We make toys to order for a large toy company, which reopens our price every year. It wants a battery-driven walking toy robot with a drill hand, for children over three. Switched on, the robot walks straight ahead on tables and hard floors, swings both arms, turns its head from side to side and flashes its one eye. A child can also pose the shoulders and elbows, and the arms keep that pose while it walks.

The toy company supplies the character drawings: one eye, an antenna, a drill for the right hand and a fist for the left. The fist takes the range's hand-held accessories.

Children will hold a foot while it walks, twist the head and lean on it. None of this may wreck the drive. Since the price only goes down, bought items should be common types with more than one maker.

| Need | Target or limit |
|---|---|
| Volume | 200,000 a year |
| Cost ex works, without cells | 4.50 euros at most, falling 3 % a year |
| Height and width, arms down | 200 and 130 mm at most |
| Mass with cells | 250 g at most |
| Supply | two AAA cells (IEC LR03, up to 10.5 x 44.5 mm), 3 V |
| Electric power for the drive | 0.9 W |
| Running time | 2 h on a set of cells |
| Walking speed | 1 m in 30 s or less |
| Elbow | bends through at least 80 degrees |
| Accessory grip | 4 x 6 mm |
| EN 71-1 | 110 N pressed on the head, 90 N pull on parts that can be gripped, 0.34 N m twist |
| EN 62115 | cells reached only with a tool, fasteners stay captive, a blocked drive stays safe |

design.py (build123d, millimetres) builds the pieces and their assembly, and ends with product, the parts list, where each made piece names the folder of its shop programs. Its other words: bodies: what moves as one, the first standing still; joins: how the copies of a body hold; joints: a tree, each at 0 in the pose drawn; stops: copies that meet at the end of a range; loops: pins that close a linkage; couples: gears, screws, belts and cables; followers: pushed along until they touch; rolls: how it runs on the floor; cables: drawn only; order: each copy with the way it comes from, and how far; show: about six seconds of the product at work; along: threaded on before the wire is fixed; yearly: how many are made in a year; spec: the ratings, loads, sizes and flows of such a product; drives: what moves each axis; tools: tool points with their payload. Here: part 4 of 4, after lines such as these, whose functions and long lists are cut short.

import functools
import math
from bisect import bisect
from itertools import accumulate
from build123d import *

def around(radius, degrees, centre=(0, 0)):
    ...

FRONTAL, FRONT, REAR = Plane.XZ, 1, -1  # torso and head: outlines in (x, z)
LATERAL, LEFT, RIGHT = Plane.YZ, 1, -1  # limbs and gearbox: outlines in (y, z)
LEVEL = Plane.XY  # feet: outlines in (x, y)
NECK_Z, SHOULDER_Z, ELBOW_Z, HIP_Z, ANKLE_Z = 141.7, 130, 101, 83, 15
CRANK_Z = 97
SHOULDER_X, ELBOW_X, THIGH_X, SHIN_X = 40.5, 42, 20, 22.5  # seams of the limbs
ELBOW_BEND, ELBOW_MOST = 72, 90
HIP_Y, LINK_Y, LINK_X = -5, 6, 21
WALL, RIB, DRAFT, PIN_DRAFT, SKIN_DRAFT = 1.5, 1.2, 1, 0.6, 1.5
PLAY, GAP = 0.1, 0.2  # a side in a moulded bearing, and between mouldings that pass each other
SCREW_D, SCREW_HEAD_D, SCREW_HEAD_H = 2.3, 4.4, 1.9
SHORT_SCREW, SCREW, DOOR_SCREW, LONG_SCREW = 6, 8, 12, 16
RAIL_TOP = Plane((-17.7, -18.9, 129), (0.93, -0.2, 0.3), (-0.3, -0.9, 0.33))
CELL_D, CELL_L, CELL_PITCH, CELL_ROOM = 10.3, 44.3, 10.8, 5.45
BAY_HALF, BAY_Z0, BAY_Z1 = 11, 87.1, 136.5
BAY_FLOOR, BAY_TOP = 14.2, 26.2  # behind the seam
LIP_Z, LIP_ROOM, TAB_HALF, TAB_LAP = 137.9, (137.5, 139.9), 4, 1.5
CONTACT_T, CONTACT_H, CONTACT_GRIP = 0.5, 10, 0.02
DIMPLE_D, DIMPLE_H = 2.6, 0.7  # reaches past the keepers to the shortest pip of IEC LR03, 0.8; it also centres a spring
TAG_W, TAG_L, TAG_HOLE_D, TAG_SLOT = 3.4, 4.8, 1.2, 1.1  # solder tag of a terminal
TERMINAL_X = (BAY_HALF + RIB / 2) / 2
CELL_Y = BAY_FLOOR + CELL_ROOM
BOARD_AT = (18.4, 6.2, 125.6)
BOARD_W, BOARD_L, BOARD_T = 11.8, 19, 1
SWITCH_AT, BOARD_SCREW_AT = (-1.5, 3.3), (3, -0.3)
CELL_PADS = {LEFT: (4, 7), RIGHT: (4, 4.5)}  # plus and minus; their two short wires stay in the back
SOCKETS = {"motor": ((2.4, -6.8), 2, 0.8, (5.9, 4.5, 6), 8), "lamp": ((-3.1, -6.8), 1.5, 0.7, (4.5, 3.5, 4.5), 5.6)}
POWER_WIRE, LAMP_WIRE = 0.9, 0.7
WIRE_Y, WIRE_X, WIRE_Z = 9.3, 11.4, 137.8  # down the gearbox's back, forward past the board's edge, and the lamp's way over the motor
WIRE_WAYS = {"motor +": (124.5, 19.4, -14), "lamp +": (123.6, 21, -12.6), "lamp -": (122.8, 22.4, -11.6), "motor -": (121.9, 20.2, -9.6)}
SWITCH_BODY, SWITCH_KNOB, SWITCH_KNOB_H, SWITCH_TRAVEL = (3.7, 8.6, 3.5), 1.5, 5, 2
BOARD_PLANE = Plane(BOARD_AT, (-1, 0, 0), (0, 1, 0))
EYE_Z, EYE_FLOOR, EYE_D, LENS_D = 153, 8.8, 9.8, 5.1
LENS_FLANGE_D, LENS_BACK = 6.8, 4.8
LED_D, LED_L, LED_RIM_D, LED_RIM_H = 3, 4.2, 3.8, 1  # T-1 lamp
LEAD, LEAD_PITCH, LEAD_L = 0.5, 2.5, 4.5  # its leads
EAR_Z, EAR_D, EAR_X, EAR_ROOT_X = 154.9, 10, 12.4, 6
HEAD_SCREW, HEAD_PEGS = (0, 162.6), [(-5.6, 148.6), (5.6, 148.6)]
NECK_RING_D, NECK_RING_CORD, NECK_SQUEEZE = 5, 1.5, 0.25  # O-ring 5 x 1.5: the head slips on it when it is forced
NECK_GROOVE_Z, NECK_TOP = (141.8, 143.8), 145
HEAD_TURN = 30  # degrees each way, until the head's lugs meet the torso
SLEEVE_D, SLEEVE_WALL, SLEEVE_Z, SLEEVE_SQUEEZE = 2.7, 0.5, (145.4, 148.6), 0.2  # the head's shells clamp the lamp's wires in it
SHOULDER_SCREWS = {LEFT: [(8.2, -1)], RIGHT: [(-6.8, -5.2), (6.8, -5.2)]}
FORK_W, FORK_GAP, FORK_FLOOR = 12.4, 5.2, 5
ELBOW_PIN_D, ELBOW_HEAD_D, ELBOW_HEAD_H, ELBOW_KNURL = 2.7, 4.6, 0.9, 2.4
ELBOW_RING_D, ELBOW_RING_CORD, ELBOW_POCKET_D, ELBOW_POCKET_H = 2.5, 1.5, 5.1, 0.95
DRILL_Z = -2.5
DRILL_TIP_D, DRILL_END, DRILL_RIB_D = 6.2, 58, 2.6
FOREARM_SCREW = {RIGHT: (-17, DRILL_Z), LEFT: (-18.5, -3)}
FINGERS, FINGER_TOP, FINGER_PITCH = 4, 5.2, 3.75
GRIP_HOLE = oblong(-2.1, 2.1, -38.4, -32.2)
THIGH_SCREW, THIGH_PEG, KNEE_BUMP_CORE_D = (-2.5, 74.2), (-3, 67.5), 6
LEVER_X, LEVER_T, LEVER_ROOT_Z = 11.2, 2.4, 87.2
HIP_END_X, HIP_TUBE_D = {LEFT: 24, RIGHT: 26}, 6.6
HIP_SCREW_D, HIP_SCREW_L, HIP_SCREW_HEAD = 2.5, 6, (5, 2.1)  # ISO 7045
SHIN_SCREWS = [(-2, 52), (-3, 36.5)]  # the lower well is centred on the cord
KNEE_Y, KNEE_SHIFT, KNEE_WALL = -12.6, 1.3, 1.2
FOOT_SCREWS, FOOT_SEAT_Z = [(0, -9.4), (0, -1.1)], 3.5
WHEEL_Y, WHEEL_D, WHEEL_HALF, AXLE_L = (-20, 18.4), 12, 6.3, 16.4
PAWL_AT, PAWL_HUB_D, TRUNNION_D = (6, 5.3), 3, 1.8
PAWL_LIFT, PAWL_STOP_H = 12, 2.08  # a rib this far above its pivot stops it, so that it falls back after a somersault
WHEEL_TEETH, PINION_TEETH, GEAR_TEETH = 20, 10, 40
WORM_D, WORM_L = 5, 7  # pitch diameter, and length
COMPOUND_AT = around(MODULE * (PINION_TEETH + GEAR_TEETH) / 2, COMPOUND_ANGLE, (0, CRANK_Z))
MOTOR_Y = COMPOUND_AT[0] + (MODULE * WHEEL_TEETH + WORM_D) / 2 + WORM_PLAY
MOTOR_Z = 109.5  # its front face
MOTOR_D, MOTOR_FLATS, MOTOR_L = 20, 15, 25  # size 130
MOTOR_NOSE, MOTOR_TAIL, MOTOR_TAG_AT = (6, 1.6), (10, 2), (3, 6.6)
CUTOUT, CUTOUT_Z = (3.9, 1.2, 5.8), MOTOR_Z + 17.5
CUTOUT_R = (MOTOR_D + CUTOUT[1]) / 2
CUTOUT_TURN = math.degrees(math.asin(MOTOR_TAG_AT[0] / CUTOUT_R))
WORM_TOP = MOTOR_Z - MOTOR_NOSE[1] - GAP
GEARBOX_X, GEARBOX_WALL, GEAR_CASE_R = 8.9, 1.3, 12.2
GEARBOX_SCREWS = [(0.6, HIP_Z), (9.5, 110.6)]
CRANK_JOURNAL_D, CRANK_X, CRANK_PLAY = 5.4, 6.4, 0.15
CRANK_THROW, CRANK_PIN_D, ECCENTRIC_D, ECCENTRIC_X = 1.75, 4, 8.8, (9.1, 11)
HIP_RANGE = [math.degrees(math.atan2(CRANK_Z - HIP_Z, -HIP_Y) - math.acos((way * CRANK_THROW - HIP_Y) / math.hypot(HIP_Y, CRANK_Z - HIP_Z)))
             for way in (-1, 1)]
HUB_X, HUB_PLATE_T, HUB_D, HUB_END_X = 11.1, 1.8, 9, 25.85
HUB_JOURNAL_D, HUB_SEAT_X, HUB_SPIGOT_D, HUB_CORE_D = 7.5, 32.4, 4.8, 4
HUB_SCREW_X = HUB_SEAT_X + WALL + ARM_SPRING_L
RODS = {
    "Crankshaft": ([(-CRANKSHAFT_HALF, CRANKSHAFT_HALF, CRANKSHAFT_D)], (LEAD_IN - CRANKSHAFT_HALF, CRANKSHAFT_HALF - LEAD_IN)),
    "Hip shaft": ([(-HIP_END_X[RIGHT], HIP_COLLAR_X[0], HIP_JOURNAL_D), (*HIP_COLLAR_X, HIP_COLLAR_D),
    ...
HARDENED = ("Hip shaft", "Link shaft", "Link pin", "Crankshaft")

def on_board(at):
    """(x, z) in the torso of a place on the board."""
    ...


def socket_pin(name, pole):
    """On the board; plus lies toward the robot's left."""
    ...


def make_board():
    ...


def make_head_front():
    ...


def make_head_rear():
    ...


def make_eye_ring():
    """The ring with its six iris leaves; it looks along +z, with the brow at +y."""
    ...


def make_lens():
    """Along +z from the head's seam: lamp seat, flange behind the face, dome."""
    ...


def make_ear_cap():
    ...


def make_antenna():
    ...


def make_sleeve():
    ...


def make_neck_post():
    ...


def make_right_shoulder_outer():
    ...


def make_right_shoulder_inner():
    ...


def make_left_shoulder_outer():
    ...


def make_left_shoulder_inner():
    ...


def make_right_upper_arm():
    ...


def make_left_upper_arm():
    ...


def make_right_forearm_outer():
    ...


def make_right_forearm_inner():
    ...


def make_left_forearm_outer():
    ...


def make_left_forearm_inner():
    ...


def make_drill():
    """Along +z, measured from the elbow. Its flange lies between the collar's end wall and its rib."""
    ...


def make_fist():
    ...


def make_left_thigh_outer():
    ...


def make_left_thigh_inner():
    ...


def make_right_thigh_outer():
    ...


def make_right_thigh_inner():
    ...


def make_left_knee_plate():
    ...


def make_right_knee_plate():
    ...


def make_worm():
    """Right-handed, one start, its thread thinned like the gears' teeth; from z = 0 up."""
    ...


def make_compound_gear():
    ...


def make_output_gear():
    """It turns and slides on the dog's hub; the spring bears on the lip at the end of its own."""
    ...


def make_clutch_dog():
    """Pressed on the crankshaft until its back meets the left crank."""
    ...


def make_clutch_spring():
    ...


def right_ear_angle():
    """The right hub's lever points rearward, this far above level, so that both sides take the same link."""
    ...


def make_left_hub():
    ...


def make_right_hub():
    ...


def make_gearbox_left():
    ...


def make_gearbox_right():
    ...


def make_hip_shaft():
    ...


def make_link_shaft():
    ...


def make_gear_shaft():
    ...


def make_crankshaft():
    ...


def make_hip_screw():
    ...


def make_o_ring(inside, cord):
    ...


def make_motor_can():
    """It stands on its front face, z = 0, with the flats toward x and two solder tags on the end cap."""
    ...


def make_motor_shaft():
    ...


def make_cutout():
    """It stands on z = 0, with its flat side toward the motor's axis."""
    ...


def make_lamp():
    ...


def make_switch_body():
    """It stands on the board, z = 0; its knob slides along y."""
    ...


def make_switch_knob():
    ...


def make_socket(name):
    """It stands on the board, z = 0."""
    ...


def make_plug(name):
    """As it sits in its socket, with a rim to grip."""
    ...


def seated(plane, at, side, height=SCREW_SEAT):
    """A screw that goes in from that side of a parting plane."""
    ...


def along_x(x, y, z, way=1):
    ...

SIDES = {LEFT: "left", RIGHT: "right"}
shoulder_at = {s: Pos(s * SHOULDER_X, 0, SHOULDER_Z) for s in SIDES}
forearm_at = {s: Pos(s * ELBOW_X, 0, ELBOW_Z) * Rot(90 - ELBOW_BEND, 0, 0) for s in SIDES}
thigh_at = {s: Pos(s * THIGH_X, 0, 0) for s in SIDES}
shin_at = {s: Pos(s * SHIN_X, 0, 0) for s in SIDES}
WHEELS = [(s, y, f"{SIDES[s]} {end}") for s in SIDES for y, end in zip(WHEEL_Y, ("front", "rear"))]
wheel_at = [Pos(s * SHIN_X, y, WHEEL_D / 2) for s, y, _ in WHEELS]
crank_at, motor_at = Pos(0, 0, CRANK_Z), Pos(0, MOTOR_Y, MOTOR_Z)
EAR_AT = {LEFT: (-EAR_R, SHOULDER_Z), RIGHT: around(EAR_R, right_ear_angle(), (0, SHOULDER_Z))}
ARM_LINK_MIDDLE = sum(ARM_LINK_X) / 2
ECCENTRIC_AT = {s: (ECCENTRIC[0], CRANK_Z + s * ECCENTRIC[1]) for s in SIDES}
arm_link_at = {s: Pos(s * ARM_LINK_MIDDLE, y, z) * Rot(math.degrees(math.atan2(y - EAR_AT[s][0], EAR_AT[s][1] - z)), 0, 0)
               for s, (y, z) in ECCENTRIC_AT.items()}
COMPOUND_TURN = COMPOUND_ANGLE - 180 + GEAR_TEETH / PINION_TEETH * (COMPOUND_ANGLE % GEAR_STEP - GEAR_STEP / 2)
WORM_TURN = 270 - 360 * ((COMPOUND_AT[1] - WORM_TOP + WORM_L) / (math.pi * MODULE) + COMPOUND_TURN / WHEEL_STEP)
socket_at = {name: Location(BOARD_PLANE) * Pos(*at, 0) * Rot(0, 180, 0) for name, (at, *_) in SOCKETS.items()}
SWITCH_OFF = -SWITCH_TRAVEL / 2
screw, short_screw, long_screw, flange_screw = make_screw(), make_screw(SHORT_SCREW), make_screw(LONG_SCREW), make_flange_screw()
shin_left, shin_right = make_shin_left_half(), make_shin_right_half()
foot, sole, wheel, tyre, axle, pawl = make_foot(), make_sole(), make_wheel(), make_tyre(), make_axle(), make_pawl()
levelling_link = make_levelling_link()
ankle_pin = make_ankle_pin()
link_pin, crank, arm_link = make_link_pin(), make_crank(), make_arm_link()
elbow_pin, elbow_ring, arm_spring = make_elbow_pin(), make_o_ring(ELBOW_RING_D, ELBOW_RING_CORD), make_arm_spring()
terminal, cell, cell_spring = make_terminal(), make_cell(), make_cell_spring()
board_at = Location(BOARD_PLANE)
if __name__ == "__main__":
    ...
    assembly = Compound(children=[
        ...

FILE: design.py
        Pos(CELL_PITCH / 2, CELL_Y, BAY_Z1 - CONTACT_T - DIMPLE_H - CELL_L) * cell,  # Cell-1
        Pos(-CELL_PITCH / 2, CELL_Y, BAY_Z0 + CONTACT_T + DIMPLE_H + CELL_L) * Rot(180, 0, 0) * cell,  # Cell-2
        board_at * make_board(),  # Board-1
        board_at * Pos(*SWITCH_AT, BOARD_T) * make_switch_body(),  # Switch-1
        board_at * Pos(SWITCH_AT[0], SWITCH_AT[1] + SWITCH_OFF, BOARD_T) * make_switch_knob(),  # Switch knob-1
        socket_at["motor"] * make_socket("motor"),  # Motor socket-1
        socket_at["motor"] * make_plug("motor"),  # Motor plug-1
        socket_at["lamp"] * make_socket("lamp"),  # Lamp socket-1
        socket_at["lamp"] * make_plug("lamp"),  # Lamp plug-1
        board_at * seated(LEVEL, BOARD_SCREW_AT, -1, 0) * short_screw,  # Board screw-1
        Pos() * make_gearbox_left(),  # Gearbox left half-1
        Pos() * make_gearbox_right(),  # Gearbox right half-1
        *[seated(LATERAL, at, LEFT, GEARBOX_X) * long_screw for at in GEARBOX_SCREWS],  # Gearbox screw
        motor_at * make_motor_can(),  # Motor-1
        motor_at * make_motor_shaft(),  # Motor shaft-1
        motor_at * Rot(0, 0, CUTOUT_TURN) * Pos(0, CUTOUT_R, CUTOUT_Z - MOTOR_Z) * make_cutout(),  # Motor cutout-1
        Pos(0, MOTOR_Y, WORM_TOP - WORM_L) * Rot(0, 0, WORM_TURN) * make_worm(),  # Worm-1
        Pos(0, *COMPOUND_AT) * Rot(COMPOUND_TURN, 0, 0) * make_compound_gear(),  # Compound gear-1
        Pos(0, *COMPOUND_AT) * make_gear_shaft(),  # Gear shaft-1
        crank_at * make_crankshaft(),  # Crankshaft-1
        crank_at * make_output_gear(),  # Output gear-1
        crank_at * make_clutch_dog(),  # Clutch dog-1
        along_x(-CRANK_X, 0, CRANK_Z) * make_clutch_spring(),  # Clutch spring-1
        *[crank_at * Rot(0, turn, 0) * crank for turn in (0, 180)],  # Crank
        Pos(0, HIP_Y, HIP_Z) * make_hip_shaft(),  # Hip shaft-1
        seated(LATERAL, (HIP_Y, HIP_Z), LEFT, HIP_END_X[LEFT]) * make_hip_screw(),  # Hip screw-1
        Pos(0, LINK_Y, HIP_Z) * make_link_shaft(),  # Link shaft-1
        *[arm_link_at[s] * arm_link for s in SIDES],  # Arm link
        Pos(0, 0, SHOULDER_Z) * make_left_hub(),  # Left shoulder hub-1
        Pos(0, 0, SHOULDER_Z) * Rot(right_ear_angle(), 0, 180) * make_right_hub(),  # Right shoulder hub-1
        Pos() * make_neck_post(),  # Neck post-1
        Pos(0, 0, sum(NECK_GROOVE_Z) / 2) * make_o_ring(NECK_RING_D, NECK_RING_CORD),  # Neck ring-1
        Pos() * make_head_front(),  # Head front-1
        Pos() * make_head_rear(),  # Head rear-1
        seated(FRONTAL, HEAD_SCREW, REAR) * screw,  # Head screw-1
        seated(FRONTAL, (0, EYE_Z), FRONT, EYE_FLOOR) * make_eye_ring(),  # Eye ring-1
        seated(FRONTAL, (0, EYE_Z), FRONT, 0) * make_lens(),  # Lens-1
        seated(FRONTAL, (0, EYE_Z), FRONT, LENS_BACK - LED_RIM_H) * make_lamp(),  # Eye lamp-1
        Pos(0, 0, SLEEVE_Z[0]) * make_sleeve(),  # Wire sleeve-1
        Pos(EAR_X, 0, EAR_Z) * make_antenna(),  # Antenna-1
        Pos(-EAR_X, 0, EAR_Z) * Rot(0, 0, 180) * make_ear_cap(),  # Ear cap-1
        shoulder_at[LEFT] * make_left_shoulder_outer(),  # Left shoulder outer-1
        shoulder_at[LEFT] * make_left_shoulder_inner(),  # Left shoulder inner-1
        shoulder_at[RIGHT] * make_right_shoulder_outer(),  # Right shoulder outer-1
        shoulder_at[RIGHT] * make_right_shoulder_inner(),  # Right shoulder inner-1
        *[shoulder_at[s] * seated(LATERAL, at, -s) * screw for s in SIDES for at in SHOULDER_SCREWS[s]],  # Shoulder screw
        *[along_x(s * (HUB_SEAT_X + WALL), 0, SHOULDER_Z, s) * arm_spring for s in SIDES],  # Arm spring
        *[seated(LATERAL, (0, SHOULDER_Z), s, HUB_SCREW_X) * flange_screw for s in SIDES],  # Hub screw
        shoulder_at[LEFT] * make_left_upper_arm(),  # Left upper arm-1
        shoulder_at[RIGHT] * make_right_upper_arm(),  # Right upper arm-1
        *[along_x(s * (ELBOW_X - FORK_W / 2 + ELBOW_HEAD_H), 0, ELBOW_Z, s) * elbow_pin for s in SIDES],  # Elbow pin
        *[along_x(s * ELBOW_X, 0, ELBOW_Z) * elbow_ring for s in SIDES],  # Elbow ring
        forearm_at[LEFT] * make_left_forearm_outer(),  # Left forearm outer-1
        forearm_at[LEFT] * make_left_forearm_inner(),  # Left forearm inner-1
        forearm_at[RIGHT] * make_right_forearm_outer(),  # Right forearm outer-1
        forearm_at[RIGHT] * make_right_forearm_inner(),  # Right forearm inner-1
        *[forearm_at[s] * seated(LATERAL, FOREARM_SCREW[s], -s) * screw for s in SIDES],  # Forearm screw
        forearm_at[LEFT] * make_fist(),  # Fist-1
        forearm_at[RIGHT] * seated(FRONTAL, (0, DRILL_Z), FRONT, 0) * make_drill(),  # Drill-1
        thigh_at[LEFT] * make_left_thigh_outer(),  # Left thigh outer-1
        thigh_at[LEFT] * make_left_thigh_inner(),  # Left thigh inner-1
        thigh_at[RIGHT] * make_right_thigh_outer(),  # Right thigh outer-1
        thigh_at[RIGHT] * make_right_thigh_inner(),  # Right thigh inner-1
        *[thigh_at[s] * seated(LATERAL, THIGH_SCREW, -s) * screw for s in SIDES],  # Thigh screw
        *[shin_at[s] * shin_left for s in SIDES],  # Shin left half
        *[shin_at[s] * shin_right for s in SIDES],  # Shin right half
        *[shin_at[s] * seated(LATERAL, at, RIGHT) * screw for s in SIDES for at in SHIN_SCREWS],  # Shin screw
        Pos(SHIN_X - KNEE_SHIFT, KNEE_Y, 0) * make_left_knee_plate(),  # Left knee plate-1
        Pos(KNEE_SHIFT - SHIN_X, KNEE_Y, 0) * make_right_knee_plate(),  # Right knee plate-1
        *[Pos(s * LINK_X, LINK_Y, ANKLE_Z) * levelling_link for s in SIDES],  # Levelling link
        *[shin_at[s] * foot for s in SIDES],  # Foot
        *[shin_at[s] * sole for s in SIDES],  # Sole
        *[shin_at[s] * seated(LEVEL, at, -1, -FOOT_SEAT_Z) * screw for s in SIDES for at in FOOT_SCREWS],  # Sole screw
        *[Pos(s * SHIN_X, HIP_Y, ANKLE_Z) * ankle_pin for s in SIDES],  # Ankle pin
        *[Pos(s * SHIN_X, LINK_Y, ANKLE_Z) * link_pin for s in SIDES],  # Link pin
        *[place * wheel for place in wheel_at],  # Wheel
        *[place * tyre for place in wheel_at],  # Tyre
        *[place * axle for place in wheel_at],  # Axle
        *[place * Pos(0, *PAWL_AT) * pawl for place in wheel_at],  # Pawl
    ])


# ======================================================================== The product

NAVY, PURPLE = "#1a1b40 plastic", "#665f7a plastic"
GREY, ORANGE, WHITE = "#8a8f93 plastic", "#f59a0c plastic", "white plastic"
GOLD, SILVER, POM = "#c6c2a0 paint", "#d3d6da paint", "acetal (POM)"
MADE = {
    ("ABS", NAVY): ["Torso front", "Torso rear", "Battery door", "Head front", "Head rear",
                    "Left shoulder outer", "Left shoulder inner", "Right shoulder outer", "Right shoulder inner", "Left forearm outer",
                    "Left forearm inner", "Right forearm outer", "Right forearm inner", "Shin left half", "Shin right half"],
    ("ABS", PURPLE): ["Left upper arm", "Right upper arm", "Left thigh outer", "Left thigh inner", "Right thigh outer", "Right thigh inner",
                      "Foot", "Sole"],
    ("ABS", GREY): ["Drill", "Fist"],
    ("ABS", GOLD): ["Left knee plate", "Right knee plate"],
    ("ABS", SILVER): ["Barrel ornament", "Eye ring"],
    ("ABS", "black plastic"): ["Gearbox left half", "Gearbox right half", "Levelling link"],
    ("PVC", ORANGE): ["Antenna", "Ear cap"],
    ("PC", "clear"): ["Lens"],
    (POM, WHITE): ["Worm", "Output gear", "Crank", "Arm link", "Left shoulder hub", "Right shoulder hub", "Neck post", "Wheel", "Pawl"],
    ("PA6", "#e8e0c0 plastic"): ["Compound gear", "Clutch dog"],
    ("rubber NR", "black rubber"): ["Tyre"],
    ("bolt steel 23MnB4", "nickel"): HARDENED,
    ("cold-heading steel C10C", "nickel"): [*(name for name in RODS if name not in HARDENED), "Elbow pin"],
    ("steel DC01", "nickel"): ["Terminal", "Bridge contact"],
    ("spring steel", "nickel"): ["Cell spring", "Arm spring"],
    ("stainless steel 304", "stainless steel"): ["Clutch spring"],
    ("FR4", "green"): ["Board"],
}
MOTOR = "DC motor 130 with knurled shaft, 3 V 0.9 W, 8000 rpm at 0.2 mNm, stalls at 2.3 mNm and 1.1 A"
SWITCH = "slide switch SS12D00, 0.5 A at 50 V"
BOUGHT = {
    **{f"{place} screw": {"bought": f"TAPPING {SCREW_D}x{SCREW}"}
       for place in ("Torso", "Head", "Shoulder", "Forearm", "Thigh", "Shin", "Sole")},
    "Door screw": {"bought": f"TAPPING {SCREW_D}x{DOOR_SCREW}"},
    "Board screw": {"bought": f"TAPPING {SCREW_D}x{SHORT_SCREW}"},
    "Gearbox screw": {"bought": f"TAPPING {SCREW_D}x{LONG_SCREW}"},
    "Hip screw": {"bought": f"ISO7045 M{HIP_SCREW_D}x{HIP_SCREW_L}"},
    "Hub screw": {"bought": f"flange-head self-tapping screw {SCREW_D} x {SCREW}", "material": "steel", "finish": "nickel", "grams": 0.6,
                  "threads": [{"male": True, "d": SCREW_D, "pitch": -1, "from": [0, 0, 0], "to": [0, 0, -SCREW]}]},
    # Its bore of 2 grips the thread, and is drawn at the thread's diameter
    "Retaining washer": {"bought": "nylon retaining washer 2 x 4 x 0.5", "material": "PA6", "finish": WHITE, "grams": 0.01},
    "Wire sleeve": {"bought": "silicone sleeve 1.7 x 2.7, cut to 3.2", "material": "silicone", "finish": "black rubber", "grams": 0.01},
    "Neck ring": {"bought": f"ORING {NECK_RING_D}x{NECK_RING_CORD}"},
    "Elbow ring": {"bought": f"ORING {ELBOW_RING_D}x{ELBOW_RING_CORD}"},
    "Cell": {"bought": "CELL AAA", "grams": 11.5},
    "Motor": {"bought": MOTOR, "material": "steel", "finish": "zinc steel", "grams": 16.7},
    "Motor shaft": {"bought": MOTOR, "material": "steel", "finish": "steel", "grams": 0.8},
    "Motor cutout": {"bought": "thermal cutout for battery packs, 3.9 x 1.2 x 5.8, opens at 72 C", "material": "PA6",
                     "finish": "black plastic", "grams": 0.1},
    "Switch": {"bought": SWITCH, "material": "steel", "finish": "nickel", "grams": 0.3},
    "Switch knob": {"bought": SWITCH, "material": POM, "finish": "black plastic", "grams": 0.05},
    **{name: {"bought": sold_as, "material": "PA6", "finish": WHITE, "grams": grams} for name, sold_as, grams in (
        ("Motor socket", "JST B2B-PH-K socket, 2 ways, 2 A", 0.12), ("Motor plug", "JST PHR-2 plug with crimped contacts, 2 A", 0.1),
        ("Lamp socket", "JST B2B-ZR socket, 2 ways, 1 A", 0.06), ("Lamp plug", "JST ZHR-2 plug with crimped contacts, 1 A", 0.04))},
    "Eye lamp": {"bought": "self-flashing LED 3 mm, red, 1.5 Hz, 10 mA on 3 V with 100 ohms", "material": "epoxy", "finish": "clear",
                 "grams": 0.1},
}
X, Y, Z = [1, 0, 0], [0, 1, 0], [0, 0, 1]
HIP_SWING = [round(angle, 2) for angle in HIP_RANGE]
ARM_SWING, NECK_SWING = 11.5, 16
LOST_MOTION = 3.6  # of a step, in the play of crank and hip and in half a ratchet tooth
STRIDE = 2 * (2 * (HIP_Z - ANKLE_Z) * CRANK_THROW / (CRANK_Z - HIP_Z) - LOST_MOTION)  # two steps a turn of the crank


def signed(axis, side):
    return [side * v for v in axis]


def hinge(name, on, moves, at, axis=X, **more):
    return {"name": name, "type": "hinge", "on": on, "moves": moves, "at": list(at), "axis": axis, **more}


def put(copies, direction=None, travel=30, **more):
    copies = [copies] if isinstance(copies, str) else copies
    return {"put": copies, **({"from": direction, "travel": travel} if direction else {}), **more}


bodies = {
    "frame": ["Torso front-1"],
    "rotor": ["Motor shaft-1", "Worm-1"],
    "compound gear": ["Compound gear-1"],
    "crank": ["Crankshaft-1", "Output gear-1", "Clutch dog-1", "Clutch spring-1", "Crank-1", "Crank-2"],
    "neck": ["Neck post-1", "Neck ring-1"],
    "head": ["Head front-1", "Head rear-1", "Head screw-1", "Eye ring-1", "Lens-1", "Eye lamp-1", "Wire sleeve-1", "Antenna-1",
             "Ear cap-1"],
    "switch knob": ["Switch knob-1"],
}
joints = [
    hinge("crank", "frame", "crank", (0, 0, CRANK_Z)),
    hinge("compound gear", "frame", "compound gear", (0, *COMPOUND_AT)),
    hinge("rotor", "frame", "rotor", (0, MOTOR_Y, MOTOR_Z), Z),
    hinge("neck", "frame", "neck", (0, 0, NECK_Z), Z, range=[-NECK_SWING, NECK_SWING]),
    hinge("head slip", "neck", "head", (0, 0, sum(NECK_GROOVE_Z) / 2), Z, range=[-HEAD_TURN, HEAD_TURN],
          holds_by=["Neck ring-1", "Head front-1"]),
    {"name": "switch", "type": "slide", "on": "frame", "moves": "switch knob",
     "at": list(BOARD_PLANE.from_local_coords((*SWITCH_AT, BOARD_T + 2))), "axis": Z, "range": [0, SWITCH_TRAVEL],
     "holds_by": ["Switch-1", "Switch knob-1"]},
]
loops = []
stops = [{"joint": "head slip", "at": angle, "between": ["Head front-1", "Torso front-1"]} for angle in (-HEAD_TURN, HEAD_TURN)]
joins = [
    ["Worm-1", "Motor shaft-1", "press"], *[[hub, "Crankshaft-1", "press"] for hub in ("Crank-1", "Crank-2", "Clutch dog-1")],
    ["Gear shaft-1", "Gearbox left half-1", "press"], ["Motor cutout-1", "Motor-1", "glue"],
    *[[f"{shaft} shaft-1", f"Gearbox {half} half-1", "press"] for shaft in ("Hip", "Link") for half in SIDES.values()],
    ["Barrel ornament-1", "Torso front-1", "glue"], ["Eye ring-1", "Head front-1", "glue"], ["Switch-1", "Board-1", "solder"],
    *[join for name in ("Motor", "Lamp")
      for join in ([f"{name} socket-1", "Board-1", "solder"], [f"{name} plug-1", f"{name} socket-1", "press"])],
    *[[contact, "Torso rear-1", "press"] for contact in ("Terminal-1", "Terminal-2", "Bridge contact-1")],
    ["Cell spring-1", "Bridge contact-1", "solder"], ["Cell spring-2", "Terminal-2", "solder"],
]
followers = [{"joint": "neck", "between": ["Neck post-1", "Left shoulder hub-1"], "pushed": True}]
limbs = []

for k, (_, _, name) in enumerate(WHEELS, 1):
    bodies |= {f"{name} wheel": [f"Wheel-{k}", f"Tyre-{k}", f"Axle-{k}"], f"{name} pawl": [f"Pawl-{k}"]}
    stops.append({"joint": f"{name} pawl", "at": -PAWL_LIFT, "between": [f"Pawl-{k}", f"Foot-{(k + 1) // 2}"]})
    followers.append({"joint": f"{name} pawl", "between": [f"Pawl-{k}", f"Wheel-{k}"], "toward": 1})
    joins += [[f"Tyre-{k}", f"Wheel-{k}", "press"], [f"Axle-{k}", f"Wheel-{k}", "press"]]
    limbs.append({"group": f"{name} wheel", "steps": [put(f"Wheel-{k}"), put(f"Tyre-{k}", signed(X, -1)), put(f"Axle-{k}", X)]})

for k, (s, side) in enumerate(SIDES.items(), 1):
    Side, out, inward = side.capitalize(), signed(X, s), signed(X, -s)
    hand, pair = "Fist-1" if s == LEFT else "Drill-1", (2 * k - 1, 2 * k)
    shoulder_screws = [f"Shoulder screw-{k + n}" for n in range(len(SHOULDER_SCREWS[s]))]
    bodies |= {
        f"{side} leg": [f"{Side} thigh outer-1", f"{Side} thigh inner-1", f"Thigh screw-{k}", f"Shin left half-{k}", f"Shin right half-{k}",
                        f"{Side} knee plate-1", *(f"Shin screw-{n}" for n in pair)],
        f"{side} foot": [f"Foot-{k}", f"Sole-{k}", f"Ankle pin-{k}", f"Link pin-{k}", *(f"Sole screw-{n}" for n in pair)],
        f"{side} levelling link": [f"Levelling link-{k}"],
        f"{side} arm link": [f"Arm link-{k}"],
        f"{side} hub": [f"{Side} shoulder hub-1", f"Hub screw-{k}", f"Arm spring-{k}"],
        f"{side} upper arm": [f"{Side} shoulder outer-1", f"{Side} shoulder inner-1", *shoulder_screws, f"{Side} upper arm-1",
                              f"Elbow pin-{k}"],
        f"{side} forearm": [f"{Side} forearm outer-1", f"{Side} forearm inner-1", f"Forearm screw-{k}", f"Elbow ring-{k}", hand],
    }
    joints += [
        hinge(f"{side} hip", "frame", f"{side} leg", (s * (LEVER_X + THIGH_X) / 2, HIP_Y, HIP_Z), range=HIP_SWING),
        hinge(f"{side} ankle", f"{side} leg", f"{side} foot", (s * SHIN_X, HIP_Y, ANKLE_Z), range=signed(HIP_SWING, -1)[::-1]),
        hinge(f"{side} levelling link", "frame", f"{side} levelling link", (s * LINK_X, LINK_Y, HIP_Z), range=HIP_SWING),
        hinge(f"{side} arm link", "crank", f"{side} arm link", (s * ARM_LINK_MIDDLE, *ECCENTRIC_AT[s])),
        hinge(f"{side} arm swing", "frame", f"{side} hub", (s * HUB_END_X, 0, SHOULDER_Z), range=[-ARM_SWING, ARM_SWING]),
        hinge(f"{side} shoulder", f"{side} hub", f"{side} upper arm", (s * HUB_SEAT_X, 0, SHOULDER_Z),
              holds_by=[f"Arm spring-{k}", f"{Side} shoulder inner-1"]),
        hinge(f"{side} elbow", f"{side} upper arm", f"{side} forearm", (s * ELBOW_X, 0, ELBOW_Z),
              range=[ELBOW_BEND - ELBOW_MOST, ELBOW_BEND], holds_by=[f"Elbow ring-{k}", f"Elbow pin-{k}"]),
    ]
    for wheel_side, y, name in WHEELS:
        if wheel_side == s:
            joints += [hinge(f"{name} wheel", f"{side} foot", f"{name} wheel", (s * SHIN_X, y, WHEEL_D / 2)),
                       hinge(f"{name} pawl", f"{side} foot", f"{name} pawl", (s * SHIN_X, y + PAWL_AT[0], WHEEL_D / 2 + PAWL_AT[1]),
                             range=[-PAWL_LIFT, 1])]
    loops += [
        {"between": [f"{side} leg", "crank"], "type": "slot", "at": [s * (LEVER_X + LEVER_T / 2), 0, CRANK_Z + s * CRANK_THROW],
         "axis": X, "along": Z},
        {"between": [f"{side} levelling link", f"{side} foot"], "at": [s * LINK_X, LINK_Y, ANKLE_Z], "axis": X},
        {"between": [f"{side} arm link", f"{side} hub"], "at": [s * ARM_LINK_MIDDLE, *EAR_AT[s]], "axis": X},
    ]
    stops += [{"joint": f"{side} elbow", "at": angle, "between": [f"{Side} forearm outer-1", f"{Side} upper arm-1"]}
              for angle in (ELBOW_BEND - ELBOW_MOST, ELBOW_BEND)]
    stops += [{"joint": f"{side} hip", "at": angle, "between": [f"{Side} thigh inner-1", "Link shaft-1"]} for angle in HIP_SWING]
    joins += [[f"Ankle pin-{k}", f"Foot-{k}", "press"], [f"Link pin-{k}", f"Foot-{k}", "press"],
              [f"{Side} thigh outer-1", f"Shin {side} half-{k}", "glue"], [f"{Side} thigh inner-1", f"Shin {SIDES[-s]} half-{k}", "glue"],
              [f"Elbow pin-{k}", f"{Side} upper arm-1", "press"], [f"{Side} knee plate-1", f"Shin left half-{k}", "glue"]]
    limbs += [
        {"group": f"{side} foot", "steps": [
            put(f"Sole-{k}"), put([f"@{side} {end} wheel" for end in ("front", "rear")], Z), put([f"Pawl-{n}" for n in pair], Z),
            put(f"Foot-{k}", Z), put([f"Sole screw-{n}" for n in pair], signed(Z, -1)), put(f"Levelling link-{k}", Z),
            put([f"Link pin-{k}", f"Ankle pin-{k}"], X, 40)]},
        {"group": f"{side} leg", "steps": [
            put(f"{Side} thigh outer-1"), put(f"@{side} foot", inward), *([put("Hip shaft-1", inward)] if s == RIGHT else []),
            put(f"{Side} thigh inner-1", inward, 60), put(f"Thigh screw-{k}", inward), put(f"Shin left half-{k}", X),
            put(f"Shin right half-{k}", signed(X, -1)), put([f"Shin screw-{n}" for n in pair], signed(X, -1)),
            put(f"{Side} knee plate-1", signed(Y, -1))]},
        {"group": f"{side} forearm", "steps": [
            put(f"{Side} forearm outer-1"), put([hand, f"Elbow ring-{k}"], inward), put(f"{Side} forearm inner-1", inward),
            put(f"Forearm screw-{k}", inward), put(f"{Side} upper arm-1", Z), put(f"Elbow pin-{k}", inward)]},
        {"group": f"{side} arm", "steps": [
            put(f"{Side} shoulder hub-1"), put(f"{Side} shoulder inner-1", out), put(f"Arm spring-{k}", out), put(f"Hub screw-{k}", out),
            put(f"@{side} forearm", out), put(f"{Side} shoulder outer-1", out), put(shoulder_screws, inward, 40)]},
    ]

order = [
    {"group": "neck", "steps": [put("Neck post-1"), put("Neck ring-1", Z)]},
    {"group": "minus contact", "steps": [put("Terminal-2"), put("Cell spring-2", signed(Z, -1))]},
    {"group": "bridge", "steps": [put("Bridge contact-1"), put("Cell spring-1", Z)]},
    {"group": "board", "steps": [put("Board-1"), put(["Switch-1", "Switch knob-1"], Y),
                                 put("Motor socket-1", signed(Y, -1)), put("Lamp socket-1", signed(Y, -1))]},
    {"group": "door", "steps": [put("Battery door-1"), put("Retaining washer-1", signed(Y, -1))]},
    *limbs,
    {"group": "motor", "steps": [put(["Motor-1", "Motor shaft-1"]), put("Worm-1", signed(Z, -1)), put("Motor cutout-1", Y)]},
    # The left half lies on its side, and the drive is stacked into it from above
    {"group": "gearbox", "steps": [
        put("Gearbox left half-1"), put("Crank-1", X),
        *[put(copy, signed(X, -1), 40) for copy in ("Crankshaft-1", "Clutch dog-1", "Output gear-1", "Clutch spring-1", "Gear shaft-1",
                                                    "Compound gear-1", "@motor", "Gearbox right half-1", "Crank-2")],
        put(["Gearbox screw-1", "Gearbox screw-2"], X), put("Link shaft-1", X, 70), put("Arm link-1", X), put("Arm link-2", signed(X, -1)),
        put("@right leg", signed(X, -1), 70), put("@left leg", X, 45), put("Hip screw-1", X)]},
    {"group": "head", "steps": [
        put("Head front-1"), put("Eye ring-1", signed(Y, -1)), put("Lens-1", Y), put("Eye lamp-1", Y),
        put(["Antenna-1", "Ear cap-1", "Wire sleeve-1"], Y), put("@neck", Y), put("Head rear-1", Y), put("Head screw-1", Y)]},
    {"group": "back", "steps": [
        put("Torso rear-1"), put(["Terminal-1", "@minus contact", "@bridge"], Y), put("@board", signed(Y, -1)),
        put("Board screw-1", signed(Y, -1)), put("Motor plug-1", signed(Y, -1)), put("Lamp plug-1", signed(Y, -1))]},
    # From here on it stands on its feet: the arms hang on the gearbox's stubs, and the head stands on its ledges
    put("@gearbox"), put("@left arm", X, 60), put("@right arm", signed(X, -1), 60), put("@head", Z),
    put("Torso front-1", signed(Y, -1), 70), put("Barrel ornament-1", list(RAIL_TOP.z_dir)), put("@back", Y, 40),
    put([f"Torso screw-{n}" for n in range(1, 5)], Y), put(["Cell-1", "Cell-2"], Y),
    put("@door", path=[[0, 0, -TAB_LAP - 2 * GAP], [0, 20, 0]]), put("Door screw-1", Y),
]

def lead_wire(colour, d, *corners):
    """A wire from the board round its corners, each bent to a little over three diameters. Above the neck it is the head's."""
    points, radius = [Vector(spot) for spot in corners], 3.1 * d
    course = [(points[0], points[1] - points[0])]
    for before, here, after in zip(points, points[1:], points[2:]):
        come, go = (here - before).normalized(), (after - here).normalized()
        run = radius * math.tan(math.radians(come.get_angle(go)) / 2)
        centre = here + (go - come).normalized() * math.hypot(run, radius)
        middle = centre + (here - centre).normalized() * radius
        course += [(here - come * run, come), (middle, come + go), (here + go * run, go)][(here - come * run - course[-1][0]).length < GAP:]
    through = [["head" if spot.Z > NECK_TOP else "frame", list(spot), list(heading.normalized())]
               for spot, heading in [*course, (points[-1], go)]]
    return {"d": d, "finish": f"{colour} plastic", "through": through}


def plugged(name, pole):
    """The corners of a wire from its plug, round its slack in the left breast, to the clip on the gearbox's back."""
    (x, z), mouth = on_board(socket_pin(name, pole)), BOARD_AT[1] - SOCKETS[name][-1]
    level, out, front = WIRE_WAYS[f"{name} {'+' if pole > 0 else '-'}"]
    return [(x, mouth, z), (x, front, z), (out, front, level), (out, -5, level), (WIRE_X, 4, level), (WIRE_X, WIRE_Y, level)]


# One rail: two AAA cells in series, 3 V; 0.2 A walking, 0.55 A as the clutch slips, 0.83 A stalled. Their wires (28 AWG) reach the board,
# where plus runs through a resettable fuse and the slide switch, the only stop. The fuse holds 0.3 A, the motor's lasting current, and
# trips by 0.6 A, so a stall opens it on tired cells too. Behind the switch lie the sockets of the motor (28 AWG, anchored to its end cap
# with glue; 100 nF across it) and of the self-flashing eye lamp (30 AWG, through the hollow neck post and the sleeve; 100 ohms, 10 mA).
TAG_AT = (BAY_FLOOR - TAG_L + TAG_W / 2, BAY_Z1 - CONTACT_T - POWER_WIRE / 2)
MOTOR_TAG_Y, MOTOR_TAG_Z = MOTOR_Y + MOTOR_TAG_AT[1] + 0.15, MOTOR_Z + MOTOR_L + 1.2
# The motor's minus runs through the thermal cutout on its can, and on to the tag by a short wire (30 AWG)
CUTOUT_Y = MOTOR_Y + math.sqrt(CUTOUT_R**2 - MOTOR_TAG_AT[0]**2)
MOTOR_ENDS = {LEFT: [(WIRE_Y, MOTOR_TAG_Z), (MOTOR_TAG_Y, MOTOR_TAG_Z)], RIGHT: [(CUTOUT_Y, CUTOUT_Z - 1), (CUTOUT_Y, CUTOUT_Z)]}
CUTOUT_WAY = [(CUTOUT_Y, CUTOUT_Z + CUTOUT[2]), (CUTOUT_Y, MOTOR_TAG_Z + 0.3), (MOTOR_TAG_Y, MOTOR_TAG_Z + 0.3)]
LEAD_END = LEAD_L + LED_RIM_H - LENS_BACK - LAMP_WIRE / 2
cables = [lead_wire("white", LAMP_WIRE, *((-MOTOR_TAG_AT[0], *spot) for spot in CUTOUT_WAY))]
for s, colours in ((LEFT, ("red", "blue", "yellow")), (RIGHT, ("black", "white", "green"))):
    x, tag, lead, middle = s * TERMINAL_X, s * MOTOR_TAG_AT[0], s * (LEAD_PITCH + GAP) / 2, s * (LAMP_WIRE + GAP) / 2
    (pad_x, pad_z), motor_way, lamp_way = on_board(CELL_PADS[s]), plugged("motor", s), plugged("lamp", s)
    cables += [
        lead_wire(colours[0], POWER_WIRE, (pad_x, BOARD_AT[1] + BOARD_T, pad_z), (pad_x, TAG_AT[0], pad_z), (x, TAG_AT[0], pad_z),
                  (x, *TAG_AT)),
        lead_wire(colours[1], POWER_WIRE, *motor_way, (tag, *motor_way[-1][1:]), *((tag, *spot) for spot in MOTOR_ENDS[s])),
        lead_wire(colours[2], LAMP_WIRE, *lamp_way, (middle, *lamp_way[-1][1:]), (middle, WIRE_Y, WIRE_Z), (middle, 0, WIRE_Z),
                  (middle, 0, SLEEVE_Z[1] + 0.6), (lead, LEAD_END, EYE_Z - 1.8), (lead, LEAD_END, EYE_Z - LEAD / 2)),
    ]

product = {
    "name": "Walking toy robot with a drill hand",
    "yearly": 200000,
    "pieces": {**{name: {"folder": name.lower().replace(" ", "_"), "material": material, "finish": finish}
                  for (material, finish), names in MADE.items() for name in names}, **BOUGHT},
    "bodies": bodies,
    "joins": joins,
    "joints": joints,
    "stops": stops,
    "loops": loops,
    "couples": [{"follows": "compound gear", "drive": "crank", "ratio": -GEAR_TEETH / PINION_TEETH,
                 "between": ["Compound gear-1", "Output gear-1"]},
                {"follows": "rotor", "drive": "compound gear", "ratio": -WHEEL_TEETH, "between": ["Worm-1", "Compound gear-1"]}],
    "followers": followers,
    # Through 80:1 at 35 %: walking takes 6 mN m at 100 rpm, the motor's lasting 0.6 mN m gives 17, and the clutch slips at the peak
    "drives": [{"joint": "crank", "by": ["Motor-1", "Motor shaft-1"], "rated": 0.017, "peak": 0.03, "speed": 600}],
    "tools": [{"on": "Drill-1", "at": list((forearm_at[RIGHT] * Pos(0, -DRILL_END, DRILL_Z)).position), "payload_kg": 0},
              {"on": "Fist-1", "at": list((forearm_at[LEFT] * Pos(0, GRIP_HOLE[0][1], FINGER_TOP)).position), "payload_kg": 0}],
    "rolls": {"along": signed(Y, -1), "wheels": [[f"{name} wheel", f"Tyre-{k}"] for k, (_, _, name) in enumerate(WHEELS, 1)]},
    "cables": cables,
    "order": order,
    "show": [
        {"move": {"left elbow": 50, "right shoulder": -40}, "seconds": 0.8},
        {"move": {"switch": SWITCH_TRAVEL}, "seconds": 0.3},
        {"light": True, "seconds": 0.2},
        {"move": {"crank": 2160, "roll": 6 * STRIDE}, "seconds": 3.6, "steady": True},
        {"move": {"right shoulder": -100, "right elbow": ELBOW_BEND, "left shoulder": 30, "left elbow": 0}, "seconds": 1.1},
    ],
    "spec": {"grams": 200, "size": [114, None, 180], "volts": 3, "watts": 0.9, "run_hours": 2,
             "work": [{"drive": "crank", "by": "motor", "out": "left hip", "travel": 14, "newtons": 20, "rated": 17}],
             "loads": [{"on": "Head front-1", "newtons": 110, "way": signed(Z, -1)},
                       {"on": "Drill-1", "newtons": 90, "way": [0, *around(1, 270 - ELBOW_BEND)]},
                       {"on": "Antenna-1", "newtons": 90, "way": X, "at": [EAR_X + 3, 0, EAR_Z]},
                       {"on": "Left thigh outer-1", "newtons": 90, "way": X, "at": [THIGH_X + 8, HIP_Y, HIP_Z - 4]},
                       {"joint": "head slip", "newton_metres": 0.34}, {"joint": "right elbow", "newton_metres": 0.34}]},
}
